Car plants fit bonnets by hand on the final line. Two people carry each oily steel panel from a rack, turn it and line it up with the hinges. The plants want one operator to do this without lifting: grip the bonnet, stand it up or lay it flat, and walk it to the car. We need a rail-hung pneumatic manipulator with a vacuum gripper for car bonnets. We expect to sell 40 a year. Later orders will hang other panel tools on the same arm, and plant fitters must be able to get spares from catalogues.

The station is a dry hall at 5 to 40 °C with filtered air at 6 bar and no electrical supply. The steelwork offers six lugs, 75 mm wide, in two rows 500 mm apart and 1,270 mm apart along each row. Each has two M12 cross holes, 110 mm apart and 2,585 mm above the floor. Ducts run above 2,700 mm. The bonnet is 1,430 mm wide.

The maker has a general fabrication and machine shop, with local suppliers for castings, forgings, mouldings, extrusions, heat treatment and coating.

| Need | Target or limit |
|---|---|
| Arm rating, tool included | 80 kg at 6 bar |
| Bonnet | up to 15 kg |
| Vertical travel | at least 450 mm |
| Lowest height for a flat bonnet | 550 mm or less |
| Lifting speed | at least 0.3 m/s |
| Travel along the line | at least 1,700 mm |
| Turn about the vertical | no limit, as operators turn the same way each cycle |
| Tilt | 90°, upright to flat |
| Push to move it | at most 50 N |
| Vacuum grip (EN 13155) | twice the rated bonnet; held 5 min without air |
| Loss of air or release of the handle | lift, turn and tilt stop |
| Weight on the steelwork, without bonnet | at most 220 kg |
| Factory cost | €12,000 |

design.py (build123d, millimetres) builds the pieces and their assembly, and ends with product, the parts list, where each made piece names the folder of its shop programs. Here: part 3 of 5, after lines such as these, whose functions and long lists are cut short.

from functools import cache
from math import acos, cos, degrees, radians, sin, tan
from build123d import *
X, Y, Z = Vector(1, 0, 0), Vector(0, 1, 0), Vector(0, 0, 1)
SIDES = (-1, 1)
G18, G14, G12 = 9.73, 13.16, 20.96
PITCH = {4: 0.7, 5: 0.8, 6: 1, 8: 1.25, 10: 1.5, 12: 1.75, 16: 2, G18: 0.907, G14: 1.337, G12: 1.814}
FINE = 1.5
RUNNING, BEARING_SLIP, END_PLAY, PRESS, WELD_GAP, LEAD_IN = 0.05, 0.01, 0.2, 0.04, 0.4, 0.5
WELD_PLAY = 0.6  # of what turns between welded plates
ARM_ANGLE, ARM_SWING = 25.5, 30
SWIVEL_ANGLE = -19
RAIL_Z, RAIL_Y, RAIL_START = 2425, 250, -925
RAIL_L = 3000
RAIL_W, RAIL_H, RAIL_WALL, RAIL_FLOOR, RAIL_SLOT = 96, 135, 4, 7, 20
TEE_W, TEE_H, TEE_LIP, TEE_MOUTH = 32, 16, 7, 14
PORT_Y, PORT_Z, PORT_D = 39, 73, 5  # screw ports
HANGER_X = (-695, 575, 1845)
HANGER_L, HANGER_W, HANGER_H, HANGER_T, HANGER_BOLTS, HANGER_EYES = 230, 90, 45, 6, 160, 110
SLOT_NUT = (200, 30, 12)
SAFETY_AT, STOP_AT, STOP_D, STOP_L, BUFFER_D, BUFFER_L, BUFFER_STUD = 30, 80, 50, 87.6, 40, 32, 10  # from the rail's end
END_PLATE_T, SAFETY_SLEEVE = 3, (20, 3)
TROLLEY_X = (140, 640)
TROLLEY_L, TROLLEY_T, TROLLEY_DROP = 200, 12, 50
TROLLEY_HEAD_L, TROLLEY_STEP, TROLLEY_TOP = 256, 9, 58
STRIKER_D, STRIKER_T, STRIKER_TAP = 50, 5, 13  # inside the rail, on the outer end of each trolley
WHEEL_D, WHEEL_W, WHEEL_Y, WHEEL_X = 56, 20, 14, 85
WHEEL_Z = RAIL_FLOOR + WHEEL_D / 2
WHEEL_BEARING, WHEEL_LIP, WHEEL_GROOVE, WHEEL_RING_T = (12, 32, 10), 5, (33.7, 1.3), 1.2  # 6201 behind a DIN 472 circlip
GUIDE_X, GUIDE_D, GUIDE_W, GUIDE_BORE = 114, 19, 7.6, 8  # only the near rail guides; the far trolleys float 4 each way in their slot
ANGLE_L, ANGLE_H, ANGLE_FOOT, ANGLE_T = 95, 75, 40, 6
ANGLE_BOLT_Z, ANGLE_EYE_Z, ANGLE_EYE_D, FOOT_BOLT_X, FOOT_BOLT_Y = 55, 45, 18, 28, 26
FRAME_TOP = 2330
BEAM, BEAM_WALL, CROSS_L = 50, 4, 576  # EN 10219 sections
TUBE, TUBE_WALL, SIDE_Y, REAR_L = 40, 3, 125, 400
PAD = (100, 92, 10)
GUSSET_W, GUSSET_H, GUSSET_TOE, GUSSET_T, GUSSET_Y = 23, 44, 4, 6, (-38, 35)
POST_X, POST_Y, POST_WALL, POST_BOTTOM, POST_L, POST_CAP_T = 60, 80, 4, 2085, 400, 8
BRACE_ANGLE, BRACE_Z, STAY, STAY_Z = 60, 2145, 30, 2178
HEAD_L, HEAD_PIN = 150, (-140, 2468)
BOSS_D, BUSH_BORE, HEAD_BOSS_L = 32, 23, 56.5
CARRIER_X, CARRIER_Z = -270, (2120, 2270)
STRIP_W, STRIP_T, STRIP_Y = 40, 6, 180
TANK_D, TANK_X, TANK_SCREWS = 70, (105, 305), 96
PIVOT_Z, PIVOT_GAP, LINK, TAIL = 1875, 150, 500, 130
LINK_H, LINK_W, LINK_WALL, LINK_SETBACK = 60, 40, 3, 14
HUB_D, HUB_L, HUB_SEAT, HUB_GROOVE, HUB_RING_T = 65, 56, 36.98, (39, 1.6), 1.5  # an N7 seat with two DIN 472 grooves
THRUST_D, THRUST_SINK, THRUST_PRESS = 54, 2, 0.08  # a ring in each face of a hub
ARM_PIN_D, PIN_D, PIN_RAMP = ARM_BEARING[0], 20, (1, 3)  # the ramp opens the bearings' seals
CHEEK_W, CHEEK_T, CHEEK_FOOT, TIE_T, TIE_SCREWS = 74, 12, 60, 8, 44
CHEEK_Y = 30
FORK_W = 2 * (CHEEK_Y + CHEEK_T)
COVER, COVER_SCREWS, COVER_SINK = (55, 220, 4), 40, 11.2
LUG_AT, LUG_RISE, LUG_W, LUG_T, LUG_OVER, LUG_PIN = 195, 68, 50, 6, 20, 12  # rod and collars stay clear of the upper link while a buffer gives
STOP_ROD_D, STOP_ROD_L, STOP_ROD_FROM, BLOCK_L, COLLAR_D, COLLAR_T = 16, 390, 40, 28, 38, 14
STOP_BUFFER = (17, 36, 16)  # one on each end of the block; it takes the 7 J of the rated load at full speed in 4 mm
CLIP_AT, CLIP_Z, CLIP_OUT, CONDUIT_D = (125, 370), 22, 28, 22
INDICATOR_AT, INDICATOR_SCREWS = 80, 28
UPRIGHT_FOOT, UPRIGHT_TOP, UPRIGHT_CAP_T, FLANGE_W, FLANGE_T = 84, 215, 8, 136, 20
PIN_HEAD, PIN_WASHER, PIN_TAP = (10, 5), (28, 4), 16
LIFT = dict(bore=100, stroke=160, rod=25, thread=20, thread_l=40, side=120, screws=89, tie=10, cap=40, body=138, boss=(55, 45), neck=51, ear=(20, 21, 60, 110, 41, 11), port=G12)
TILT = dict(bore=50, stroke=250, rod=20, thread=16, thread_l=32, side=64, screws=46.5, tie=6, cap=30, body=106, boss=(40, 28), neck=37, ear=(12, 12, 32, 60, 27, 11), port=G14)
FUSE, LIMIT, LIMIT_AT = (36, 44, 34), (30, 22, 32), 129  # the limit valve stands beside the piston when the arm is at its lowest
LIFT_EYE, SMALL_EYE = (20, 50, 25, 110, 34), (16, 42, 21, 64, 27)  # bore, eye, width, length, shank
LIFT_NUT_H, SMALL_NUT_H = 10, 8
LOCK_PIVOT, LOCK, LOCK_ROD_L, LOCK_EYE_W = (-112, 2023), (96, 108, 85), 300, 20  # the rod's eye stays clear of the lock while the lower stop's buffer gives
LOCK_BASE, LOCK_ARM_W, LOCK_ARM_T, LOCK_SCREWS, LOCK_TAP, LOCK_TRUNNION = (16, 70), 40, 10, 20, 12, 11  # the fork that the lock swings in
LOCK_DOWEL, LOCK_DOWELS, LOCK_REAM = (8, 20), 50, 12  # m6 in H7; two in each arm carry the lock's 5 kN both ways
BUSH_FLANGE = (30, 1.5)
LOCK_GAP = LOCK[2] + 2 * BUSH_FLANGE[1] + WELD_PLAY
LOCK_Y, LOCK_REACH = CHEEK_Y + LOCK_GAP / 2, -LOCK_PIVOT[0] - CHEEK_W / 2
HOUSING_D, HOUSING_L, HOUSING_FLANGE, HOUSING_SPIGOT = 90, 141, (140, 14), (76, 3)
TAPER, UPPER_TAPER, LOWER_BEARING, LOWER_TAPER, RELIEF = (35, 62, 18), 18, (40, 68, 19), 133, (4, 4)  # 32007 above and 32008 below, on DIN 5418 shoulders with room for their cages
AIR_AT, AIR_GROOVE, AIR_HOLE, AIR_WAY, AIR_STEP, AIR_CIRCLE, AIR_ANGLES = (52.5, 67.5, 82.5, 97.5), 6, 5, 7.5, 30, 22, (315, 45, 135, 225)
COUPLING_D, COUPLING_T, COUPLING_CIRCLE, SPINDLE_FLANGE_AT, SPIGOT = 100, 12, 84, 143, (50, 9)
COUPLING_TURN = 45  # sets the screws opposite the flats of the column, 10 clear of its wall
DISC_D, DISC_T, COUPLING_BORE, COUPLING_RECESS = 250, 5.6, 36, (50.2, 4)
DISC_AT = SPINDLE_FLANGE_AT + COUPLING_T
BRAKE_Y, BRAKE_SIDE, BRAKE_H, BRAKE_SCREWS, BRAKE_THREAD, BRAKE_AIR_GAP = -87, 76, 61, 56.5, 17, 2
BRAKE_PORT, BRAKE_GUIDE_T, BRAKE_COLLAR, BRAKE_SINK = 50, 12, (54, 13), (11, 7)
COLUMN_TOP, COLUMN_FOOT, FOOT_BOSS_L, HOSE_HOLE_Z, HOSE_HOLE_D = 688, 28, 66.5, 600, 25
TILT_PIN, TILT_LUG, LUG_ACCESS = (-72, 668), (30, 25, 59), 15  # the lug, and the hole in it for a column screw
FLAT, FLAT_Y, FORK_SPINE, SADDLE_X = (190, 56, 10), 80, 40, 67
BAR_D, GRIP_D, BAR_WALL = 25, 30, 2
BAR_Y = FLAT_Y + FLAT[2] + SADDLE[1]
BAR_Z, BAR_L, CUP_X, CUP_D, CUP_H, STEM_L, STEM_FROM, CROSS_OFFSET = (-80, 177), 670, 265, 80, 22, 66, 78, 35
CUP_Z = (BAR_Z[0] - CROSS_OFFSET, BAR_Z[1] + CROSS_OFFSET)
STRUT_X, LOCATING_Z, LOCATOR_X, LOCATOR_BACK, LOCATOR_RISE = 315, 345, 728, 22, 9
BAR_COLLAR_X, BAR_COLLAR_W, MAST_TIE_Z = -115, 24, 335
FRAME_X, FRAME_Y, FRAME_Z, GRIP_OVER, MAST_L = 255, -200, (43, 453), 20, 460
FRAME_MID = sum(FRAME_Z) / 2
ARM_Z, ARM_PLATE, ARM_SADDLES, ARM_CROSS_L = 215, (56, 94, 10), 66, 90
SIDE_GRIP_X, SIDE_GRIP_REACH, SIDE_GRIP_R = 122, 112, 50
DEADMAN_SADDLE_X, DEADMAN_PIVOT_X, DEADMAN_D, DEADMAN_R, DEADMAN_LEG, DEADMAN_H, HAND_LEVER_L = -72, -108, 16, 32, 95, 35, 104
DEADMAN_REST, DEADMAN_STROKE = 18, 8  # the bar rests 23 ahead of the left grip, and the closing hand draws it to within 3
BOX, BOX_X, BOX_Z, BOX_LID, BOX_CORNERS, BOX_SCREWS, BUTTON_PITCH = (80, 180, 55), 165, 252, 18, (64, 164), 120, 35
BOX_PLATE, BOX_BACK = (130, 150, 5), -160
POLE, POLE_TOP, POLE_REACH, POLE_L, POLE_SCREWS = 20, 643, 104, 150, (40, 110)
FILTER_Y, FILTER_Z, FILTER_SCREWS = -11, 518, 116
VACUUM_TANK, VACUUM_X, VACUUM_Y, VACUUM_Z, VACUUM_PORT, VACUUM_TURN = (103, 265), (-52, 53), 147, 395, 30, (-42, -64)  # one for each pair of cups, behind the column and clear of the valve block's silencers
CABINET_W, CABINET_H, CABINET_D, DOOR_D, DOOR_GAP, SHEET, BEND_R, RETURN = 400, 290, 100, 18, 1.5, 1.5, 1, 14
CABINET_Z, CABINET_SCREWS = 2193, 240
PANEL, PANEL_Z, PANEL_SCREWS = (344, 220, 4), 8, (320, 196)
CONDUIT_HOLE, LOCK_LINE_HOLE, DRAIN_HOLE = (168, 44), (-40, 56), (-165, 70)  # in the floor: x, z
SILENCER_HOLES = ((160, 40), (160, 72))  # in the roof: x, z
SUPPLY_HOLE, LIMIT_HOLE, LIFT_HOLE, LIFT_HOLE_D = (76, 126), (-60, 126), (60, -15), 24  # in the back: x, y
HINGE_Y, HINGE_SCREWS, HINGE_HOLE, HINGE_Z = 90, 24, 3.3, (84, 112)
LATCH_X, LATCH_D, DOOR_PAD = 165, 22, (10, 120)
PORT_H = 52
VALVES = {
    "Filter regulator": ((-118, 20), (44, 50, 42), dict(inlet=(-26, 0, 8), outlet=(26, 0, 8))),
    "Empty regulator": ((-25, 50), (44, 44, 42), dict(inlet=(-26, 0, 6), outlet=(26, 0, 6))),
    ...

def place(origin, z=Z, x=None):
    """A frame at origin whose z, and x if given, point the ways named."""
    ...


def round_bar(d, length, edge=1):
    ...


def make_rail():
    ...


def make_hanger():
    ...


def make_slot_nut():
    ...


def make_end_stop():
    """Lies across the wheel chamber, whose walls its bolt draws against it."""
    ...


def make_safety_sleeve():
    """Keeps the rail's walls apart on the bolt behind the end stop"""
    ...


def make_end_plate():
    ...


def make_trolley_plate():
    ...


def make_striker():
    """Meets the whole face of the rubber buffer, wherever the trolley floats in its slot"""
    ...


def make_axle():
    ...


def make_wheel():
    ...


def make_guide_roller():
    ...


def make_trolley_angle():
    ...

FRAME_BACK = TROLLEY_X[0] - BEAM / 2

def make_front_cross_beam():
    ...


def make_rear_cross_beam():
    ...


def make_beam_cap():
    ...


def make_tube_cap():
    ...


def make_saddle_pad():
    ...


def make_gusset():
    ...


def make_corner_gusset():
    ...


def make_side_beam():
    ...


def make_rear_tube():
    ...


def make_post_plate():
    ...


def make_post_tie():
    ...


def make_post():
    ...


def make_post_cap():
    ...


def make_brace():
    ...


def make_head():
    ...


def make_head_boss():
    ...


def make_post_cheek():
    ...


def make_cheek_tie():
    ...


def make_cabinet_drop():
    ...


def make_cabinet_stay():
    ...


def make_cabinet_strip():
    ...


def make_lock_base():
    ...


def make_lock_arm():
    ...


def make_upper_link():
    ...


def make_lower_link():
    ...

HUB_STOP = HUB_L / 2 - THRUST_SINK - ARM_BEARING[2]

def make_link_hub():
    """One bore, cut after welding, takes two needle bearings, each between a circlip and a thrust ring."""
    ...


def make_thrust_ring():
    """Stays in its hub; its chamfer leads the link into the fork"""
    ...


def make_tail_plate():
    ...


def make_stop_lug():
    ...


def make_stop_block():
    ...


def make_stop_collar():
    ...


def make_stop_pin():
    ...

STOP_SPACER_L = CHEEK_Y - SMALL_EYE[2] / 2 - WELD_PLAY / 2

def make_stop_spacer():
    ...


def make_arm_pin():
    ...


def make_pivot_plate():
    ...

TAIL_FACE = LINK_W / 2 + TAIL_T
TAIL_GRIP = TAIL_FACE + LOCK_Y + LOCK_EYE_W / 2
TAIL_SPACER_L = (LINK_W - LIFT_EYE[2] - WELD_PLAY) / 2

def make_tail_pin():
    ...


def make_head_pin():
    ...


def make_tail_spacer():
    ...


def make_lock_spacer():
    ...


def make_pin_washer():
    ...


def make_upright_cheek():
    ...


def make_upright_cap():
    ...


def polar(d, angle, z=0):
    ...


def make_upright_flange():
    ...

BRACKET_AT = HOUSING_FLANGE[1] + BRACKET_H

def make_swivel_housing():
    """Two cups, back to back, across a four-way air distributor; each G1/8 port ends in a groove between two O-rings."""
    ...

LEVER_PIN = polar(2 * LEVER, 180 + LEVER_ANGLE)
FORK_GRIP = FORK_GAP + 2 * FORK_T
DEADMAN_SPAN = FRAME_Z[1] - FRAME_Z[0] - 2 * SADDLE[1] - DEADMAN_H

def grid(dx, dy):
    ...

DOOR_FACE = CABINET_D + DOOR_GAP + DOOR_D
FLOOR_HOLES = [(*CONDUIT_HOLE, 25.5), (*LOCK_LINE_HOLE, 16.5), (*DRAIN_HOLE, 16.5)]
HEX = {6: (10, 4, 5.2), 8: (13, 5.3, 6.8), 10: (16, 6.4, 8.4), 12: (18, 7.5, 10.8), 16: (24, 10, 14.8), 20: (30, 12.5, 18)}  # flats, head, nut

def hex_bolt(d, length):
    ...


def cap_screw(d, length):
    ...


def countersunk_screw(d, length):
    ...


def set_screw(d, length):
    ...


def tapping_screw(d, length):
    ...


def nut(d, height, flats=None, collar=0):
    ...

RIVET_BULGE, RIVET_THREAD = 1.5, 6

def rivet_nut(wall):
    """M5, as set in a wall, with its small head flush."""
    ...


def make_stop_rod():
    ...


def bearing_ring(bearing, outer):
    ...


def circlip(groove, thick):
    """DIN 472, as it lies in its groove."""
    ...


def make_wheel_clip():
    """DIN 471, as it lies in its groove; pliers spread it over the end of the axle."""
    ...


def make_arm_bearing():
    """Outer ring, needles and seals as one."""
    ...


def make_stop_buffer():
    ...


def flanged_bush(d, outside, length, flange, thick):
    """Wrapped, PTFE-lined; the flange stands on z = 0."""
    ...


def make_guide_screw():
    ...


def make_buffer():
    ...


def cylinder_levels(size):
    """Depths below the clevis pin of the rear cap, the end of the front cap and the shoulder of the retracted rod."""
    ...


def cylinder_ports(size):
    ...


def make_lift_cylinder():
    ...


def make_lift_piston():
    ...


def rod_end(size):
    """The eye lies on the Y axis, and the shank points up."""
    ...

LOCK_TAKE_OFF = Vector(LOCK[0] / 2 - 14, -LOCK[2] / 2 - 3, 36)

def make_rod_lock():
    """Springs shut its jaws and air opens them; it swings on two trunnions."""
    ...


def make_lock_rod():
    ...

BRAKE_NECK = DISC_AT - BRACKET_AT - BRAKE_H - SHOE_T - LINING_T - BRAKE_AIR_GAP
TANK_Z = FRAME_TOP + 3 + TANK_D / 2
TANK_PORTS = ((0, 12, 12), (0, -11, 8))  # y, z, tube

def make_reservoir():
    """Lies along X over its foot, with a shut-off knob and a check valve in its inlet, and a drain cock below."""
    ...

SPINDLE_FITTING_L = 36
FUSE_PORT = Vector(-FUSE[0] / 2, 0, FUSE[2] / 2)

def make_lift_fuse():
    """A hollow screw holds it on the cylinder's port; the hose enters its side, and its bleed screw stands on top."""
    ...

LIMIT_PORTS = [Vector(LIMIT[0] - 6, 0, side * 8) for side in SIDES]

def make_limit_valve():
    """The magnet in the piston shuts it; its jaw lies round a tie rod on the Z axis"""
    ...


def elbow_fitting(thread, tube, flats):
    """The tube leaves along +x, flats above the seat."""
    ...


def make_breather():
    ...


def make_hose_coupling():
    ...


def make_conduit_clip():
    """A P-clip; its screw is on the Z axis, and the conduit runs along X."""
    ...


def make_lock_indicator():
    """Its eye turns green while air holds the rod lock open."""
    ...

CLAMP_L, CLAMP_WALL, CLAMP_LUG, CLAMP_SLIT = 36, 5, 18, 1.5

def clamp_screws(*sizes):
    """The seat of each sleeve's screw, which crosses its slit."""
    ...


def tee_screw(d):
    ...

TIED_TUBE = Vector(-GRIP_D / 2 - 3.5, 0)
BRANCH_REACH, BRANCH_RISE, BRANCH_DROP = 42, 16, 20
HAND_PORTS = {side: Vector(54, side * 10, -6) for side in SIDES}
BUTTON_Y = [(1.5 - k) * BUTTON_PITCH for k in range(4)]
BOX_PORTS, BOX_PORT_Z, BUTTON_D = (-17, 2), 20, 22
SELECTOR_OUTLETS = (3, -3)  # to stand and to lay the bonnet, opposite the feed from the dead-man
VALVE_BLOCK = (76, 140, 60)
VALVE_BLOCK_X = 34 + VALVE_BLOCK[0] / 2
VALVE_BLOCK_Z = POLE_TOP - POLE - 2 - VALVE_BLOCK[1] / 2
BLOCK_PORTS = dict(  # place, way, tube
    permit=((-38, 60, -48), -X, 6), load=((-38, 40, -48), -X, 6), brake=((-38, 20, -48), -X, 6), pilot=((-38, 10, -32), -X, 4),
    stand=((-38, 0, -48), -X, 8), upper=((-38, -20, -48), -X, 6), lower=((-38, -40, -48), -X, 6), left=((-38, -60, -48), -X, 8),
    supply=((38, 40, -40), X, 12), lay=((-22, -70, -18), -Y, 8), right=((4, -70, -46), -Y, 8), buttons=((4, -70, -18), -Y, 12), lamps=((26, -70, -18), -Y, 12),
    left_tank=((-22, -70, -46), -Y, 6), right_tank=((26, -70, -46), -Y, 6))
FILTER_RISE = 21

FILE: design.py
# ---------------------------------------------------------------- where the pieces stand

def point(frame, *at):
    return (frame * Pos(*at)).position


def way(frame, direction):
    return point(frame, direction) - frame.position


def aim(origin, toward, pin):
    """A frame at origin whose z points to toward, and whose y lies along pin."""
    z = (Vector(toward) - Vector(origin)).normalized()
    return place(origin, z, pin.cross(z))


def both_sides(frame, y, z=0):
    """Two frames on frame's yz plane, y to each side and facing outward."""
    return [frame * place((0, side * y, z), side * Y, -side * X) for side in SIDES]


def stop_block_at(angle):
    return point(Pos(0, 0, PIVOT_Z) * Rot(0, -angle, 0), LUG_AT, 0, LUG_RISE)


RAILS = [Pos(RAIL_START, side * RAIL_Y, RAIL_Z) for side in SIDES]
RAIL_ENDS = [rail * end for rail in RAILS for end in (Pos(0, 0, 0), Pos(RAIL_L, 0, 0) * Rot(0, 0, 180))]
HANGERS = [Pos(x, side * RAIL_Y, RAIL_Z + RAIL_H) for side in SIDES for x in HANGER_X]
STOP_BOLTS = [end * Pos(x, 0, WHEEL_Z) for end in RAIL_ENDS for x in (SAFETY_AT, STOP_AT)]
TROLLEYS = [Pos(x, side * RAIL_Y, RAIL_Z) for side in SIDES for x in TROLLEY_X]
PADS = [trolley * Pos(0, 0, FRAME_TOP - RAIL_Z) for trolley in TROLLEYS]
AXLES = [trolley * Pos(end * WHEEL_X, 0, WHEEL_Z) for trolley in TROLLEYS for end in SIDES]
WHEELS = [wheel for axle in AXLES for wheel in both_sides(axle, WHEEL_Y)]
GUIDES = [trolley * place((end * GUIDE_X, 0, TROLLEY_STEP), -Z) for trolley in TROLLEYS[:2] for end in SIDES]
STRIKERS = [trolley * place((end * TROLLEY_HEAD_L / 2, 0, WHEEL_Z), end * X) for trolley, end in zip(TROLLEYS, 2 * SIDES)]

POST = Pos(0, 0, PIVOT_Z)
LOWER = POST * Rot(0, -ARM_ANGLE, 0)
UPPER = Pos(0, 0, PIVOT_GAP) * LOWER
UPRIGHT = Pos(point(LOWER, LINK, 0, 0))
PIVOTS = [POST, UPRIGHT, POST * Pos(0, 0, PIVOT_GAP), UPRIGHT * Pos(0, 0, PIVOT_GAP)]
COVERS = [cover for frame in (POST, UPRIGHT) for cover in both_sides(frame, FORK_W / 2, PIVOT_GAP / 2)]
TAIL_PIN, HEAD = Pos(point(LOWER, -TAIL, 0, 0)), Pos(HEAD_PIN[0], 0, HEAD_PIN[1])
LIFT_ROD = aim(TAIL_PIN.position, HEAD.position, Y)
LIFT_BODY = LIFT_ROD * Pos(0, 0, (HEAD.position - TAIL_PIN.position).length)
LOCK_AT = Vector(LOCK_PIVOT[0], LOCK_Y, LOCK_PIVOT[1])
LOCK_ROD = aim(point(TAIL_PIN, 0, LOCK_Y, 0), LOCK_AT, Y)
LOCK_BODY = LOCK_ROD * Pos(0, 0, (LOCK_AT - LOCK_ROD.position).length)
LOCK_ARMS = [place(LOCK_AT + side * Y * LOCK_GAP / 2, side * Y, X) for side in SIDES]
STOP_ROD = aim(point(POST, 0, 0, PIVOT_GAP / 2), stop_block_at(ARM_ANGLE), Y)
BLOCK_AT, BLOCK_UP, BLOCK_DOWN = ((stop_block_at(angle) - STOP_ROD.position).length for angle in (ARM_ANGLE, ARM_SWING, -ARM_SWING))
BUFFERED = BLOCK_L / 2 + STOP_BUFFER[2]
COLLARS_AT = (BLOCK_UP - BUFFERED - COLLAR_T, BLOCK_DOWN + BUFFERED)

SWIVEL = UPRIGHT * Pos(0, 0, -UPRIGHT_FOOT - FLANGE_T)
BRAKE = SWIVEL * Pos(0, BRAKE_Y, -BRACKET_AT)
BRAKE_PAD = BRAKE * Pos(0, 0, -BRAKE_AIR_GAP)  # applied, as it is when nobody holds the dead-man bar
ROD_FACE = BRAKE_PAD * Pos(0, 0, -BRAKE_H - BRAKE_NECK)
SPINDLE = SWIVEL * Rot(0, 0, SWIVEL_ANGLE + COUPLING_TURN)
COLUMN_FLANGE = SPINDLE * Pos(0, 0, -DISC_AT - DISC_T - COUPLING_T)
COLUMN_SCREWS = [COLUMN_FLANGE * place(polar(COUPLING_CIRCLE, 45 + 90 * k), -Z) for k in range(4)]
TOOL = COLUMN_FLANGE * Pos(0, 0, -COLUMN_TOP) * Rot(0, 0, -COUPLING_TURN)
ACROSS, AHEAD = way(TOOL, X), way(TOOL, Y)
CLEVIS, LEVER_EYE = Vector(0, *TILT_PIN), Vector(0, LEVER_PIN.X, LEVER_PIN.Y)
TILT_ROD = TOOL * aim(LEVER_EYE, CLEVIS, -X)
TILT_BODY = TILT_ROD * Pos(0, 0, (CLEVIS - LEVER_EYE).length)
MAST_Y = FRAME_Y - CROSS_OFFSET
BAR_SADDLES = [TOOL * place((side * SADDLE_X, BAR_Y, z), X, -Z) for z in BAR_Z for side in SIDES]
MAST_SADDLES = [TOOL * place((0, MAST_Y, ARM_Z + side * ARM_SADDLES / 2), Z, -X) for side in SIDES]
HAND_SADDLES = [TOOL * place((DEADMAN_SADDLE_X, FRAME_Y, z), X, side * Y) for side, z in zip(SIDES, FRAME_Z)]
HAND_VALVES = [TOOL * place((DEADMAN_PIVOT_X, FRAME_Y, FRAME_MID + side * DEADMAN_SPAN / 2), side * Z, X) for side in SIDES]
HAND_LEVERS = [valve * Rot(0, 0, -side * DEADMAN_REST) for side, valve in zip(SIDES, HAND_VALVES)]
DEADMAN = TOOL * Pos(DEADMAN_PIVOT_X, FRAME_Y, FRAME_MID) * Rot(0, 0, -DEADMAN_REST)
MAST_TIE = TOOL * Pos(0, MAST_Y, MAST_TIE_Z) * Rot(0, 0, -30)
CUPS = [TOOL * Pos(side * CUP_X, STEM_FROM, z) for z in CUP_Z for side in SIDES]
CUP_JOINTS = [cup * place((0, STEM_L, 0), Y) for cup in CUPS]
BAR_COLLAR = TOOL * place((BAR_COLLAR_X, BAR_Y, LOCATING_Z), X, -Z)
CUP_ELBOWS = [cup * place((0, 0, 0), -Y, (side * cos(radians(50)), 0, sin(radians(50)))) for side, cup in zip(SIDES, CUPS)]
LOCATORS = [TOOL * place((side * LOCATOR_X, BAR_Y, LOCATING_Z), (0, cos(radians(LOCATOR_RISE)), sin(radians(LOCATOR_RISE))), -side * X) for side in SIDES]
CUP_CLAMPS = [TOOL * place((side * CUP_X, BAR_Y, z), up * Z, X) for up, z in zip(SIDES, BAR_Z) for side in SIDES]
MAST_CLAMPS = [TOOL * place((0, FRAME_Y, z), -Y, X) for z in FRAME_Z]
SIDE_CLAMPS = [TOOL * place((SIDE_GRIP_X, FRAME_Y, z), -side * Z, X) for side, z in zip(SIDES, FRAME_Z)]
CLAMP_SCREWS = [at * seat for clamps, sizes in ((CUP_CLAMPS, (BAR_D, BAR_D)), (MAST_CLAMPS, (GRIP_D, GRIP_D)), (SIDE_CLAMPS, (GRIP_D, BAR_D))) for at in clamps for seat in clamp_screws(*sizes)]
BAR_TEES = [TOOL * place((side * STRUT_X, BAR_Y, z), X, up * Z) for up, z in ((1, BAR_Z[1]), (-1, LOCATING_Z)) for side in SIDES] + LOCATORS
CORNER_TEES = [TOOL * place((side * FRAME_X, FRAME_Y, z), -side * Z, -side * X) for z in FRAME_Z for side in SIDES]
TEE_SCREWS = [at * tee_screw(d) for tees, d in ((BAR_TEES, BAR_D), (CORNER_TEES, GRIP_D)) for at in tees]
SIDE_GRIP = TOOL * place((SIDE_GRIP_X, FRAME_Y + CLAMP_L / 2 + 4, FRAME_MID), X, -Y)
BUTTON_BOX = TOOL * place((BOX_X, BOX_BACK, BOX_Z), -Y, X)
BLOCK = TOOL * place((VALVE_BLOCK_X, POLE / 2, VALVE_BLOCK_Z), -Y, X)
FILTER = TOOL * place((BEAM / 2, FILTER_Y, FILTER_Z), X, Y)
VACUUM_TANKS = [TOOL * Pos(x, VACUUM_Y, VACUUM_Z) * Rot(0, 0, turn) for x, turn in zip(VACUUM_X, VACUUM_TURN)]
LIFT_FUSE = LIFT_BODY * place((0, -LIFT["side"] / 2, cylinder_ports(LIFT)[0]), -Y, X)
LIFT_ELBOW = LIFT_FUSE * place(FUSE_PORT, -X, (0, -0.6, 0.8))
LIMIT_VALVE = LIFT_BODY * Pos(-LIFT["screws"] / 2, LIFT["screws"] / 2, -LIMIT_AT) * Rot(0, 0, 135)
TILT_ELBOWS = [TILT_BODY * place((0, TILT["side"] / 2, z), Y, out) for z, out in zip(cylinder_ports(TILT), ((0.6, 0, -0.8), (-0.8, 0, -0.6)))]
TAPERS = [SPINDLE * place((0, 0, -UPPER_TAPER), -Z), SPINDLE * Pos(0, 0, -LOWER_TAPER)]
PIN_ENDS = [
    HEAD * place((0, LIFT["ear"][3] / 2 + WELD_PLAY, 0), Y),
    TAIL_PIN * place((0, TAIL_GRIP - TAIL_FACE + WELD_PLAY, 0), Y),
    *[TOOL * place(at + X * (FORK_GRIP / 2 + WELD_PLAY), X) for at in (Vector(), LEVER_EYE)],
]

CABINET = place((CARRIER_X - TUBE / 2 - STRIP_T, 0, CABINET_Z), -X, -Y)
PANEL_TOP = CABINET * Pos(0, 0, PANEL_Z + PANEL[2])
ON_PANEL = {name: PANEL_TOP * Pos(*at) for name, (at, *_) in VALVES.items()}
CONDUIT_GLAND, LOCK_GLAND, DRAIN = (CABINET * place((x, -CABINET_H / 2, z), -Y) for x, z, _ in FLOOR_HOLES)
SILENCERS = [CABINET * place((x, CABINET_H / 2, z), Y, X) for x, z in SILENCER_HOLES]
INLET, LIMIT_GLAND = (CABINET * place(at, -Z, X) for at in (SUPPLY_HOLE, LIMIT_HOLE))
INSIDE = Pos(0, 0, -SHEET) * Rot(180, 0, 0)
DOOR_HINGES = [CABINET * Pos(-CABINET_W / 2 - 6, side * HINGE_Y, CABINET_D + DOOR_GAP / 2) for side in SIDES]
LATCH = CABINET * Pos(LATCH_X, 0, DOOR_FACE)
COUPLING = aim((-371, 160, 1615), (-335, 130, 1710), Y)
SUPPLY_PLUG = place((-900, 420, 12), -X)  # lies on the floor, for the shop's outlet
TRAILING_LINE = [(-422, 200, 1503), (-555, 260, 1314), (-700, 330, 900), (-700, 380, 500)]
SUPPLY_LINE = [(-322, 120, 1745), (-232, -5, 2001), (-212, -35, 2170), (-232, -92, 2380), (-170, -112, 2448), (-40, -85, 2442), (46, -80, 2410)]


# ---------------------------------------------------------------- hoses

def hose(d, finish, *corners):
    """A hose that sweeps round each (body, point) between its two ends."""
    points = [Vector(at) for _, at in corners]
    legs = [b - a for a, b in zip(points, points[1:])]
    room = [leg.length / (1 if k in (0, len(legs) - 1) else 2) for k, leg in enumerate(legs)]
    through = [(corners[0][0], points[0], legs[0])]
    for k in range(1, len(legs)):
        reach = min(room[k - 1], room[k])
        through += [(corners[k][0], points[k] + side * reach * leg.normalized(), leg) for side, leg in zip(SIDES, legs[k - 1:])]
    through.append((corners[-1][0], points[-1], legs[-1]))
    kept = [here for here, ahead in zip(through[1:], through[2:]) if min((here[1] - ahead[1]).length, (here[1] - points[0]).length) > d]
    return {"d": d, "finish": finish, "through": [[body, [round(v, 2) for v in at], [round(v, 4) for v in leg.normalized()]] for body, at, leg in (through[0], *kept, through[-1])]}


def on(body, frame, *points):
    return [(body, point(frame, *at)) for at in points]


def tube_of(valve, name):
    return VALVES[valve][2][name][2]


def port(valve, name, height):
    """Up out of a valve's port to a height in the cabinet."""
    (x, y), _, ports = VALVES[valve]
    return on("carriage", CABINET, *[(x + ports[name][0], y + ports[name][1], z) for z in (PANEL_Z + PANEL[2] + PORT_H - 4, height)])


def jumper(first, second, height):
    return hose(tube_of(*first), BLUE, *port(*first, height), *port(*second, height)[::-1])


def from_wall(hole, side, to, height, aside=(0, 0)):
    """From a fitting in the cabinet's floor or roof to a valve."""
    x, z, y = hole[0] + aside[0], hole[1] + aside[1], side * CABINET_H / 2
    return hose(tube_of(*to), BLUE, *on("carriage", CABINET, (x, y - side * 6, z), (x, y - side * 34, z), (x, y - side * 52, height)), *port(*to, height)[::-1])

def into_block(name, lead):
    at, out, _ = BLOCK_PORTS[name]
    return on("column", BLOCK, Vector(at) + out * lead, Vector(at) + out * 6)


def down_the_column(number, z):
    x, y, _ = polar(AIR_CIRCLE, AIR_ANGLES[number] + COUPLING_TURN)
    socket = COLUMN_TOP + COUPLING_T + DISC_T - SPIGOT[1] - SPINDLE_FITTING_L
    return on("column", TOOL, (x, y, socket + 8), (x, y, socket - 10), (x, y / 2, z))


def from_hand_valve(number, side, lead):
    return on("column", HAND_VALVES[number], HAND_PORTS[side] - X * 6, HAND_PORTS[side] + X * lead)


BLUE, BLACK = "#2a5fa8 plastic", "black rubber"
WORLD = Pos(0, 0, 0)
WRAP_D, WRAP_END = 17, (-68, -90, -50)
FLOOR_LOOP = [(-600, 500, 12), (100, 530, 12), (100, 200, 12), (-300, 200, 12), (-500, 420, 12)]  # slack for the whole travel
CLIP_Y = -LINK_W / 2 - CLIP_OUT
CROSSING_Y, CROSSING_Z, SLEEVE_L = 100, 108, 380  # the hoses to the lower cups change sides in one sleeve
CONDUIT_LINES = ((("Manifold", "tool"), 88), (("Lowering valve", "load"), 104), (("Blocking valve", "pilot"), 96), (("Lowering valve", "permit"), 112), (("Blocking valve", "brake"), 108))


def hoses():
    tank = [Pos(TANK_X[0] - 20, y, TANK_Z + z) for y, z, _ in TANK_PORTS]
    supply = [
        hose(12, BLUE, *on("carriage", COUPLING, (0, 0, 20), (0, 0, -40)), *on("carriage", WORLD, *TRAILING_LINE), *on("rails", WORLD, *FLOOR_LOOP), *on("rails", SUPPLY_PLUG, (0, 0, 20))),
        hose(12, BLUE, *on("carriage", COUPLING, (0, 0, 66)), *on("carriage", WORLD, *SUPPLY_LINE), *on("carriage", tank[0], (-40, 0, 0), (0, 0, 0))),
        hose(8, BLACK, *on("carriage", tank[1], (0, 0, 0), (-40, 0, 0), (-40, -76, -8), (-270, -76, -10)), *on("carriage", INLET, (0, 0, 60), (0, 0, 16))),
    ]
    cabinet = [
        hose(8, BLUE, *on("carriage", INLET, (0, 0, -6), (0, 0, -110)), *port("Filter regulator", "inlet", 110)[::-1]),
        hose(8, BLUE, *on("carriage", ON_PANEL["Filter regulator"], (0, -89, 21), (0, -118, 21)), *on("carriage", DRAIN, (0, 0, -34), (0, 0, -6))),
        jumper(("Filter regulator", "outlet"), ("Manifold", "inlet"), 100),
        jumper(("Manifold", "sensing"), ("Sensing valve", "inlet"), 84),
        jumper(("Manifold", "empty"), ("Empty regulator", "inlet"), 92),
        jumper(("Manifold", "loaded"), ("Loaded regulator", "inlet"), 100),
        jumper(("Manifold", "booster"), ("Booster", "inlet"), 88),
        jumper(("Empty regulator", "outlet"), ("Selector valve", "empty"), 84),
        jumper(("Loaded regulator", "outlet"), ("Selector valve", "loaded"), 92),
        jumper(("Selector valve", "outlet"), ("Booster", "pilot"), 108),
        jumper(("Booster", "outlet"), ("Lowering valve", "inlet"), 88),
        jumper(("Lowering valve", "outlet"), ("Blocking valve", "inlet"), 96),
        jumper(("Lowering valve", "select"), ("Selector valve", "pilot"), 100),
        jumper(("Sensing valve", "outlet"), ("Lowering valve", "rest"), 80),
        jumper(("Blocking valve", "tap"), ("Sensing valve", "pilot"), 84),
        from_wall(SILENCER_HOLES[0], 1, ("Booster", "exhaust"), 88),
        hose(8, BLUE, *on("carriage", SILENCERS[1], (0, 0, -6), (0, 0, -16), (-5, -20, -46)), *port("Lowering valve", "bleed", 76)[::-1]),
        from_wall(LOCK_LINE_HOLE, -1, ("Blocking valve", "lock"), 102),
        *[from_wall(CONDUIT_HOLE, -1, to, height, tuple(polar(10.4, 72 * k))) for k, (to, height) in enumerate(CONDUIT_LINES)],
    ]
    arm = [
        hose(16, BLACK, *on("lift cylinder", LIFT_ELBOW, (24, 0, 26), (142, 0, 26)), *on("carriage", WORLD, (-186, -168, 2178), (-190, -60, 2178)), *on("carriage", ON_PANEL["Blocking valve"], (0, 0, -22))),
        *[hose(4, BLACK, *on("lift cylinder", LIMIT_VALVE, at - X * 5, at + X * 28), *on("carriage", LIMIT_GLAND, (0, -2.1 * side, 46), (0, -2.1 * side, -86 - 4 * side)), *port("Lowering valve", name, 86 + 4 * side)[::-1])
          for side, at, name in zip(SIDES, LIMIT_PORTS, ("bottom", "probe"))],
        hose(8, BLACK, *on("carriage", LOCK_GLAND, (0, 0, 14), (0, 0, 60)), *on("carriage", WORLD, (-255, 56, 1942)), *on("lock", LOCK_BODY, (-95, 0, 18), (-53, 0, 18))),
        hose(4, BLACK, *on("lock", LOCK_BODY, LOCK_TAKE_OFF + Y * 4, LOCK_TAKE_OFF - Y * 40), *on("carriage", WORLD, (-50, -35, 1975), (-52, -54, 1885), (0, -58, 1950), (48, -58, 1966)),
             *on("lower link", LOWER, (INDICATOR_AT, -TAIL_FACE - 7, 48), (INDICATOR_AT, -TAIL_FACE - 7, 13))),
        hose(CONDUIT_D, BLACK, *on("carriage", CONDUIT_GLAND, (0, 0, 14), (0, 0, 125)), *on("carriage", WORLD, (-240, -105, 1835), (-115, -76, 1822)),
             *on("lower link", LOWER, (25, -64, 10), (CLIP_AT[0] - 35, CLIP_Y, CLIP_Z), (CLIP_AT[1] + 14, CLIP_Y, CLIP_Z))),
        hose(WRAP_D, BLACK, *on("lower link", LOWER, (CLIP_AT[1] + 10, CLIP_Y, CLIP_Z), (CLIP_AT[1] + 56, CLIP_Y, CLIP_Z)), *on("upright", SWIVEL, (-34, -185, 58), (-44, -195, -68), WRAP_END)),
        *[hose(6, BLUE, *on("upright", SWIVEL, WRAP_END, (-122, -60, -100 - 6 * k), (-122, 0, -z), (-HOUSING_D / 2 - 10, 0, -z))) for k, z in enumerate(AIR_AT)],
        hose(6, BLUE, *on("upright", SWIVEL, WRAP_END), *on("upright", BRAKE, (-145, 0, -BRAKE_PORT), (-47, 0, -BRAKE_PORT))),
    ]
    tool = [
        hose(6, BLUE, *down_the_column(0, HOSE_HOLE_Z), *on("column", FILTER, (0, HOSE_HOLE_Z - FILTER_Z, FILTER_RISE), (0, 36, FILTER_RISE))),
        hose(12, BLACK, *on("column", FILTER, (0, -36, FILTER_RISE), (0, -90, FILTER_RISE)), *on("column", TOOL, (130, -60, 455), (175, 0, 540)), *into_block("supply", 60)),
        hose(6, BLUE, *down_the_column(1, HOSE_HOLE_Z - 4), *on("column", TOOL, (-82, 0, HOSE_HOLE_Z - 4)), *into_block("load", 112)),
        hose(6, BLUE, *down_the_column(2, HOSE_HOLE_Z + 2), *on("column", TOOL, (-50, 0, HOSE_HOLE_Z + 2)), *into_block("permit", 84)),
        hose(6, BLUE, *down_the_column(3, HOSE_HOLE_Z), *on("column", TOOL, (-88, -4, HOSE_HOLE_Z), (-92, -10, 500)), *into_block("brake", 112)),
        hose(8, BLUE, *on("tilt cylinder", TILT_ELBOWS[0], (16, 0, 17), (60, 0, 17)), *on("column", TOOL, (-85, -25, 480)), *into_block("stand", 105)),
        hose(4, BLUE, *on("tilt cylinder", TILT_ELBOWS[0], (0, 0, 30), (0, 0, 56)), *on("column", TOOL, (-96, -20, 560)), *into_block("pilot", 118)),
        hose(8, BLACK, *on("tilt cylinder", TILT_ELBOWS[1], (16, 0, 17), (75, 0, 17)), *on("column", TOOL, (58, -156, 246), (58, -50, 300), (50, 34, 380)), *into_block("lay", 45)),
        hose(6, BLUE, *from_hand_valve(1, 1, 18), *on("column", TOOL, (-55, -60, 430), (-62, 0, 520)), *into_block("upper", 95)),
        hose(6, BLUE, *from_hand_valve(1, -1, 30), *on("column", MAST_TIE, TIED_TUBE + Z * 40, TIED_TUBE - Z * 30), *on("column", TOOL, (-46, -200, 270), (-46, -200, 165), (-24, -205, 126)), *from_hand_valve(0, 1, 30)[::-1]),
        hose(6, BLACK, *from_hand_valve(0, -1, 22), *on("column", TOOL, (-62, -135, 145), (-58, -50, 220), (-50, -10, 440)), *into_block("lower", 85)),
        *[hose(12, BLACK, *on("column", BUTTON_BOX, (x, BOX[1] / 2 + 4, BOX_PORT_Z), (x, BOX[1] / 2 + 42, BOX_PORT_Z)), *on("column", TOOL, (BOX_X + x - 12, -135, 450), (BOX_X + x - 62, -50, 425)), *into_block(name, 62)) for x, name in zip(BOX_PORTS, ("buttons", "lamps"))],
    ]
    outlets = [*BUTTON_Y[:2], *[BUTTON_Y[2] + y for y in SELECTOR_OUTLETS], BUTTON_Y[3]]
    bundles = grid(4.2, 4.2), [tuple(polar(7.2, 216 - 72 * k))[:2] for k in range(len(outlets))]
    for side, gland, sockets, bundle in zip(SIDES, BOX_PORTS, (BUTTON_Y, outlets), bundles):
        for k, (y, (dx, dz)) in enumerate(zip(sockets, bundle)):
            x, z, lane, end = gland + dx, BOX_PORT_Z + dz, side * (16 + 4.5 * k), BOX[1] / 2
            turn = [(lane, y, BOX_PORT_Z), (lane, end - 48, z), (x, end - 12, z)] if k else [(x, y, BOX_PORT_Z)] if side < 0 else [(30, y, BOX_PORT_Z), (30, end - 13, z), (x, end - 13, z)]
            tool.append(hose(4, BLUE, *on("column", BUTTON_BOX, (side * 4, y, BOX_PORT_Z), *turn, (x, end + 4, z))))
    branch_y, branch_z = STEM_FROM - BRANCH_RISE, CUP_Z[1] - BRANCH_DROP + 5
    for side, name, lead, elbow, tank in zip(SIDES, ("left", "right"), (110, 60), CUP_ELBOWS[::-1], VACUUM_TANKS):
        inner, outer, cross = side * (CUP_X - BRANCH_REACH), side * (CUP_X + BRANCH_REACH), CROSSING_Z + 4 * side
        port_x, drop = VACUUM_TANK[0] / 2, VALVE_BLOCK_Z - VALVE_BLOCK[1] / 2 - VACUUM_Z - VACUUM_PORT
        tool += [
            hose(8, BLACK, *on("cradle", TOOL, (inner, branch_y, branch_z), (inner, branch_y, 100)), *on("column", TOOL, (side * 84, -85, 105), (side * 82, -55, 270), (side * 76, 45, 350)), *into_block(name, lead)),
            hose(8, BLACK, *on("cradle", TOOL, (outer, branch_y, branch_z), (outer, branch_y, 80), (side * 230, CROSSING_Y, cross), (-side * 250, CROSSING_Y, cross), (-side * 335, 60, -15)), *on("cradle", elbow, (60, 0, 17), (16, 0, 17))),
            hose(6, BLUE, *on("column", tank, (port_x + 6, 0, VACUUM_PORT)), *into_block(f"{name}_tank", drop)),
        ]
    tool.append(hose(18, BLACK, *on("cradle", TOOL, (-SLEEVE_L / 2, CROSSING_Y, CROSSING_Z), (SLEEVE_L / 2, CROSSING_Y, CROSSING_Z))))
    return supply + cabinet + arm + tool


# ---------------------------------------------------------------- lists for the product

def made(material, finish, *names, **more):
    return {name: {"folder": name.lower().replace(" ", "_").replace("-", ""), "material": material, "finish": finish, **more} for name in names}


def bought(name, finish, material, grams, *threads, **more):
    return {"bought": name, "finish": finish, "material": material, "grams": grams, **({"threads": list(threads)} if threads else {}), **more}


def thread(d, start, along, length, male=False, pitch=None):
    return {"male": male, "d": d, "pitch": pitch or PITCH[d], "from": list(Vector(start)), "to": list(Vector(start) + along * length)}


def stub(d):
    return thread(d, (0, 0, 0), -Z, 0.6 * d, male=True)


def cylinder_threads(size, side):
    return [thread(size["port"], side * size["side"] / 2 + Z * z, -side, 0.7 * size["port"]) for z in cylinder_ports(size)]


def rivet_thread(wall):
    return thread(5, (0, 0, -wall - RIVET_BULGE), -Z, RIVET_THREAD)


def rod_thread(size):
    return thread(size["thread"], (0, 0, -cylinder_levels(size)[2]), -Z, size["thread_l"], True, FINE)


def clamp_threads(*sizes):
    return [thread(6, point(seat, 0, 0, -(CLAMP_LUG + CLAMP_SLIT) / 2), way(seat, -Z), (CLAMP_LUG - CLAMP_SLIT) / 2) for seat in clamp_screws(*sizes)]


def tee_thread(d):
    return thread(6, (tee_screw(d).position.X, CLAMP_SLIT / 2, 0), Y, d / 2 + 6)


def copies(name, last=1, first=1, step=1):
    return [f"{name}-{k}" for k in range(first, last + 1, step)]


def every(**counts):
    return [copy for name, count in counts.items() for copy in copies(name.replace("_", " "), count)]


def put(names, origin=None, travel=0):
    return {"put": names.split(", ") if isinstance(names, str) else names, **({"from": list(origin), "travel": travel} if origin else {})}


def pairs(name, count, across, travel):
    """Odd copies come from one side and even ones from the other."""
    return [put(copies(name, count, first, 2), across * side, travel) for first, side in zip((1, 2), SIDES)]


def driven(name, seats, first, last):
    """Each screw comes in along its own axis."""
    return [put([f"{name}-{k}"], way(seats[k - 1], Z), 40) for k in range(first, last + 1)]


def hub_steps(k):
    """From each side a circlip, a bearing and a thrust ring."""
    return [put([f"{name}-{n}"], side * Y, 25) for name in ("Hub circlip", "Arm bearing", "Thrust ring") for n, side in zip((2 * k - 1, 2 * k), SIDES)]


def group(name, *steps):
    return {"group": name, "steps": list(steps)}


def hinge(name, base, moves, at, axis, **more):
    return {"name": name, "type": "hinge", "on": base, "moves": moves, "at": list(at), "axis": list(axis), **more}


def slide(name, base, moves, at, axis, **more):
    return {**hinge(name, base, moves, at, axis, **more), "type": "slide"}


def joined(how, first, *others):
    return [[first, other, how] for other in others]


if __name__ == "__main__":
    assembly = Compound(children=[
        *[rail * make_rail() for rail in RAILS],  # Rail
        *[at * make_hanger() for at in HANGERS],  # Hanger
        *[at * Pos(0, 0, -TEE_LIP - SLOT_NUT[2]) * make_slot_nut() for at in HANGERS],  # Slot nut
        *[at * Pos(side * HANGER_BOLTS / 2, 0, HANGER_T) * hex_bolt(12, 25) for at in HANGERS for side in SIDES],  # Hanger bolt
        *[at * Pos(0, 0, -TEE_LIP) * set_screw(10, TEE_H) for at in HANGERS],  # Slot screw
        *[end * Pos(STOP_AT, 0, WHEEL_Z) * make_end_stop() for end in RAIL_ENDS],  # End stop
        *[end * place((STOP_AT + STOP_D / 2, 0, WHEEL_Z), X) * make_buffer() for end in RAIL_ENDS],  # Buffer
        *[end * place((SAFETY_AT, -STOP_L / 2, WHEEL_Z), Y) * make_safety_sleeve() for end in RAIL_ENDS],  # Safety sleeve
        *[place(at.position - Y * RAIL_W / 2, -Y) * hex_bolt(12, 120) for at in STOP_BOLTS],  # Stop bolt
        *[place(at.position + Y * RAIL_W / 2, Y) * nut(12, 10.8, collar=3.6) for at in STOP_BOLTS],  # Stop bolt nut
        *[end * place((0, 0, 0), -X, -Y) * make_end_plate() for end in RAIL_ENDS],  # End plate
        *[end * place((-END_PLATE_T, side * PORT_Y, PORT_Z), -X) * tapping_screw(6.3, 19) for end in RAIL_ENDS for side in SIDES],  # End screw

        *[at * place((0, TROLLEY_T / 2, 0), -Y, X) * make_trolley_plate() for at in TROLLEYS],  # Trolley plate
        *[at * Rot(90, 0, 0) * make_axle() for at in AXLES],  # Axle
        *[at * make_wheel() for at in WHEELS],  # Wheel
        *[at * Pos(0, 0, WHEEL_LIP) * bearing_ring(WHEEL_BEARING, False) for at in WHEELS],  # Wheel bearing inner
        *[at * Pos(0, 0, WHEEL_LIP) * bearing_ring(WHEEL_BEARING, True) for at in WHEELS],  # Wheel bearing outer
        *[at * Pos(0, 0, WHEEL_LIP + WHEEL_BEARING[2]) * circlip(WHEEL_GROOVE[0], WHEEL_RING_T) for at in WHEELS],  # Wheel circlip
        *[at * Pos(0, 0, WHEEL_LIP + WHEEL_BEARING[2]) * Rot(0, 0, -90) * make_wheel_clip() for at in WHEELS],  # Wheel clip
        *[at * Pos(0, 0, GUIDE_BORE - GUIDE_W - END_PLAY) * make_guide_roller() for at in GUIDES],  # Guide roller
        *[at * make_guide_screw() for at in GUIDES],  # Guide screw
        *[at * make_striker() for at in STRIKERS],  # Striker
        *[at * Pos(0, 0, STRIKER_T) * countersunk_screw(5, 16) for at in STRIKERS],  # Striker screw
        *[at * Rot(0, 0, turn) * Pos(0, TROLLEY_T / 2, PAD[2]) * make_trolley_angle() for at in PADS for turn in (180, 0)],  # Trolley angle
        *[at * place((0, -TROLLEY_T / 2 - ANGLE_T, PAD[2] + ANGLE_BOLT_Z), -Y, X) * hex_bolt(16, 45) for at in PADS],  # Suspension bolt
        *[at * place((0, TROLLEY_T / 2 + ANGLE_T, PAD[2] + ANGLE_BOLT_Z), Y, X) * nut(16, 14.8, collar=4.8) for at in PADS],  # Suspension nut
        *[at * Pos(x, y, PAD[2] + ANGLE_T) * hex_bolt(10, 16) for at in PADS for x, y in grid(2 * FOOT_BOLT_X, 2 * FOOT_BOLT_Y)],  # Foot bolt

        place((TROLLEY_X[0], -CROSS_L / 2, FRAME_TOP - BEAM / 2), Z, Y) * make_rear_cross_beam(),  # Rear cross beam-1
        place((TROLLEY_X[1], -CROSS_L / 2, FRAME_TOP - BEAM / 2), Z, Y) * make_front_cross_beam(),  # Front cross beam-1
        *[at * make_beam_cap() for x in TROLLEY_X for at in both_sides(Pos(x, 0, FRAME_TOP - BEAM / 2), CROSS_L / 2)],  # Beam cap
        place((-POST_X / 2 - HEAD_L, 0, HEAD_PIN[1]), -X, Y) * make_beam_cap(),  # Beam cap-5
        *[at * make_saddle_pad() for at in PADS],  # Saddle pad
        *[Pos(x + end * BEAM / 2, side * (RAIL_Y + y) + end * GUSSET_T / 2, FRAME_TOP) * place((0, 0, 0), -end * Y, end * X) * make_gusset() for side in SIDES for x in TROLLEY_X for y in GUSSET_Y for end in SIDES],  # Gusset
        *[place((-POST_X / 2, side * 12 - GUSSET_T / 2, HEAD_PIN[1] - BEAM / 2), Y, -X) * make_gusset() for side in SIDES],  # Gusset
        *[Pos(TROLLEY_X[0] + BEAM / 2, side * SIDE_Y, FRAME_TOP - TUBE / 2) * make_side_beam() for side in SIDES],  # Side beam
        *[place((TROLLEY_X[1] - BEAM / 2, side * (SIDE_Y + TUBE / 2), FRAME_TOP - (TUBE + side * GUSSET_T) / 2), side * Z, -X) * make_corner_gusset() for side in SIDES],  # Corner gusset
        *[Pos(FRAME_BACK - REAR_L, side * SIDE_Y, FRAME_TOP - TUBE / 2) * make_rear_tube() for side in SIDES],  # Rear tube
        *[place((CARRIER_X, -REAR_L / 2, z), Z, Y) * make_rear_tube() for z in CARRIER_Z],  # Rear tube
        *[at * make_tube_cap() for z in CARRIER_Z for at in both_sides(Pos(CARRIER_X, 0, z), REAR_L / 2)],  # Tube cap
        *[place((FRAME_BACK - REAR_L, side * SIDE_Y, FRAME_TOP - TUBE / 2), -X, Y) * make_tube_cap() for side in SIDES],  # Tube cap
        Pos(0, 0, FRAME_TOP - BEAM) * make_post_plate(),  # Post plate-1
        *[place((0, side * POST_Y / 2, FRAME_TOP - TUBE / 2), Z, side * Y) * make_post_tie() for side in SIDES],  # Post tie
        place((0, 0, POST_BOTTOM + POST_CAP_T), X, Z) * make_post(),  # Post-1
        *[Pos(0, 0, z) * make_post_cap() for z in (POST_BOTTOM, POST_BOTTOM + POST_CAP_T + POST_L)],  # Post cap
        place((POST_X / 2, 0, BRACE_Z), -Y, (cos(radians(BRACE_ANGLE)), 0, sin(radians(BRACE_ANGLE)))) * make_brace(),  # Brace-1
        place((-POST_X / 2, 0, HEAD_PIN[1]), Z, -X) * make_head(),  # Head-1
        HEAD * place((0, -HEAD_BOSS_L / 2, 0), Y) * make_head_boss(),  # Head boss-1
        *[at * make_post_cheek() for at in both_sides(POST, CHEEK_Y)],  # Post cheek
        *[place((CARRIER_X, side * SIDE_Y, CARRIER_Z[0] + TUBE / 2), X, Z) * make_cabinet_drop() for side in SIDES],  # Cabinet drop
        *[place((CARRIER_X + TUBE / 2, side * SIDE_Y, STAY_Z), -Y, (cos(radians(BRACE_ANGLE)), 0, sin(radians(BRACE_ANGLE)))) * make_cabinet_stay() for side in SIDES],  # Cabinet stay
        *[CABINET * Pos(-side * STRIP_Y, 0, -STRIP_T) * make_cabinet_strip() for side in SIDES],  # Cabinet strip
        Pos(LOCK_AT + X * (LOCK_REACH - LOCK_BASE[0] / 2)) * make_lock_base(),  # Lock base-1
        *[at * make_lock_arm() for at in LOCK_ARMS],  # Lock arm
        *[at * Pos(LOCK_REACH - LOCK_BASE[0] / 2, end * LOCK_SCREWS / 2, LOCK_ARM_T) * cap_screw(8, 20) for at in LOCK_ARMS for end in SIDES],  # Lock screw
        *[at * Pos(LOCK_REACH - LOCK_BASE[0] / 2, end * LOCK_DOWELS / 2, LOCK_ARM_T - LOCK_DOWEL[1]) * round_bar(*LOCK_DOWEL) for at in LOCK_ARMS for end in SIDES],  # Lock dowel
        POST * Pos(0, 0, -CHEEK_FOOT - TIE_T) * make_cheek_tie(),  # Cheek tie-1
        *[POST * place((x, y, -CHEEK_FOOT - TIE_T), -Z) * hex_bolt(6, 20) for x, y in grid(TIE_SCREWS, FORK_W - CHEEK_T)],  # Tie bolt
        Pos(TROLLEY_X[0], 0, TANK_Z) * make_reservoir(),  # Reservoir-1
        *[Pos(TROLLEY_X[0], side * TANK_SCREWS / 2, FRAME_TOP) * rivet_nut(BEAM_WALL) for side in SIDES],  # Rivet nut
        *[Pos(TROLLEY_X[0], side * TANK_SCREWS / 2, FRAME_TOP + 3) * cap_screw(5, 14) for side in SIDES],  # Reservoir screw
        COUPLING * make_hose_coupling(),  # Hose coupling-1
        SUPPLY_PLUG * make_hose_coupling(),  # Hose coupling-2

        LOWER * make_lower_link(),  # Lower link-1
        UPPER * make_upper_link(),  # Upper link-1
        *[at * Rot(90, 0, 0) * make_link_hub() for at in PIVOTS],  # Link hub
        *[LOWER * place((0, side * LINK_W / 2, 0), side * Y, X) * make_tail_plate() for side in SIDES],  # Tail plate
        *[at * make_stop_lug() for at in both_sides(LOWER * Pos(LUG_AT, 0, 0), LINK_W / 2)],  # Stop lug
        *[at * circlip(HUB_GROOVE[0], HUB_RING_T) for pivot in PIVOTS for at in both_sides(pivot, HUB_STOP - HUB_RING_T)],  # Hub circlip
        *[at * make_arm_bearing() for pivot in PIVOTS for at in both_sides(pivot, HUB_STOP)],  # Arm bearing
        *[at * make_thrust_ring() for pivot in PIVOTS for at in both_sides(pivot, HUB_L / 2 - THRUST_SINK)],  # Thrust ring
        *[at * place((0, (WELD_PLAY - FORK_W) / 2, 0), Y) * make_arm_pin() for at in PIVOTS],  # Arm pin
        *[at * make_pivot_plate() for at in COVERS],  # Pivot plate
        *[at * Pos(0, end * COVER_SCREWS / 2, COVER[2]) * countersunk_screw(5, 12) for end in SIDES for at in COVERS],  # Plate screw
        *[LOWER * place((x, -LINK_W / 2, 0), -Y, X) * make_conduit_clip() for x in CLIP_AT],  # Conduit clip
        *[LOWER * place((x, -LINK_W / 2, 0), -Y) * rivet_nut(LINK_WALL) for x in CLIP_AT],  # Clip nut
        *[LOWER * place((x, -LINK_W / 2 - 3, 0), -Y) * cap_screw(5, 14) for x in CLIP_AT],  # Clip screw
        LOWER * place((INDICATOR_AT, -TAIL_FACE, -6), -Y, X) * make_lock_indicator(),  # Lock indicator-1
        *[LOWER * place((INDICATOR_AT + side * INDICATOR_SCREWS / 2, -TAIL_FACE - 10, -6), -Y) * cap_screw(5, 16) for side in SIDES],  # Indicator screw

        STOP_ROD * rod_end(SMALL_EYE),  # Stop eye-1
        STOP_ROD * Pos(0, 0, STOP_ROD_FROM + STOP_ROD_L) * make_stop_rod(),  # Stop rod-1
        *[STOP_ROD * Pos(0, 0, z) * nut(16, HEX[16][2]) for z in (SMALL_EYE[3], COLLARS_AT[0] - HEX[16][2], COLLARS_AT[1] + COLLAR_T)],  # Stop nut
        *[STOP_ROD * Pos(0, 0, z) * make_stop_collar() for z in COLLARS_AT],  # Stop collar
        STOP_ROD * Pos(0, 0, BLOCK_AT - BLOCK_L / 2) * make_stop_block(),  # Stop block-1
        *[STOP_ROD * Pos(0, 0, z) * make_stop_buffer() for z in (BLOCK_AT - BUFFERED, BLOCK_AT + BLOCK_L / 2)],  # Stop buffer
        *[at * round_bar(LUG_PIN, 16) for at in both_sides(STOP_ROD, LINK_W / 2 + LUG_T - 16, BLOCK_AT)],  # Block pin
        STOP_ROD * place((0, (WELD_PLAY - FORK_W) / 2, 0), Y) * make_stop_pin(),  # Stop pin-1
        *[at * make_stop_spacer() for at in both_sides(STOP_ROD, CHEEK_Y - STOP_SPACER_L)],  # Stop spacer

        LIFT_BODY * make_lift_cylinder(),  # Lift cylinder-1
        LIFT_ROD * Pos(0, 0, LIFT_EYE[3] + LIFT_NUT_H + cylinder_levels(LIFT)[2]) * make_lift_piston(),  # Lift piston-1
        LIFT_ROD * Pos(0, 0, LIFT_EYE[3]) * nut(20, LIFT_NUT_H),  # Lift nut-1
        LIFT_ROD * rod_end(LIFT_EYE),  # Lift eye-1
        LIFT_FUSE * make_lift_fuse(),  # Lift fuse-1
        LIFT_ELBOW * elbow_fitting(G12, 16, 26),  # Lift elbow-1
        LIMIT_VALVE * make_limit_valve(),  # Limit valve-1
        LIMIT_VALVE * place((0, LIMIT[1] / 2, 0), Y) * set_screw(4, 6),  # Limit screw-1
        LIFT_BODY * place((0, -LIFT["side"] / 2, cylinder_ports(LIFT)[1]), -Y) * make_breather(),  # Breather-1
        HEAD * place((0, -LIFT["ear"][3] / 2, 0), Y) * make_head_pin(),  # Head pin-1
        TAIL_PIN * place((0, -TAIL_FACE, 0), Y) * make_tail_pin(),  # Tail pin-1
        *[at * make_tail_spacer() for at in both_sides(TAIL_PIN, LINK_W / 2 - TAIL_SPACER_L)],  # Tail spacer
        TAIL_PIN * place((0, TAIL_FACE, 0), Y) * make_lock_spacer(),  # Lock spacer-1
        LOCK_BODY * make_rod_lock(),  # Rod lock-1
        LOCK_ROD * make_lock_rod(),  # Lock rod-1

        *[at * flanged_bush(PIN_D, BUSH_BORE, 15, *BUSH_FLANGE) for at in both_sides(HEAD, HEAD_BOSS_L / 2) + both_sides(TOOL * Rot(0, 0, -90), FOOT_BOSS_L / 2)],  # Bush
        *[at * Rot(180, 0, 0) * flanged_bush(PIN_D, BUSH_BORE, LOCK_ARM_T, *BUSH_FLANGE) for at in LOCK_ARMS],  # Lock bush
        *[at * make_pin_washer() for at in PIN_ENDS],  # Pin washer
        *[at * Pos(0, 0, PIN_WASHER[1]) * hex_bolt(8, 16) for at in PIN_ENDS],  # Pin bolt

        *[at * make_upright_cheek() for at in both_sides(UPRIGHT, CHEEK_Y)],  # Upright cheek
        UPRIGHT * Pos(0, 0, UPRIGHT_TOP) * make_upright_cap(),  # Upright cap-1
        SWIVEL * make_upright_flange(),  # Upright flange-1
        SWIVEL * make_swivel_housing(),  # Swivel housing-1
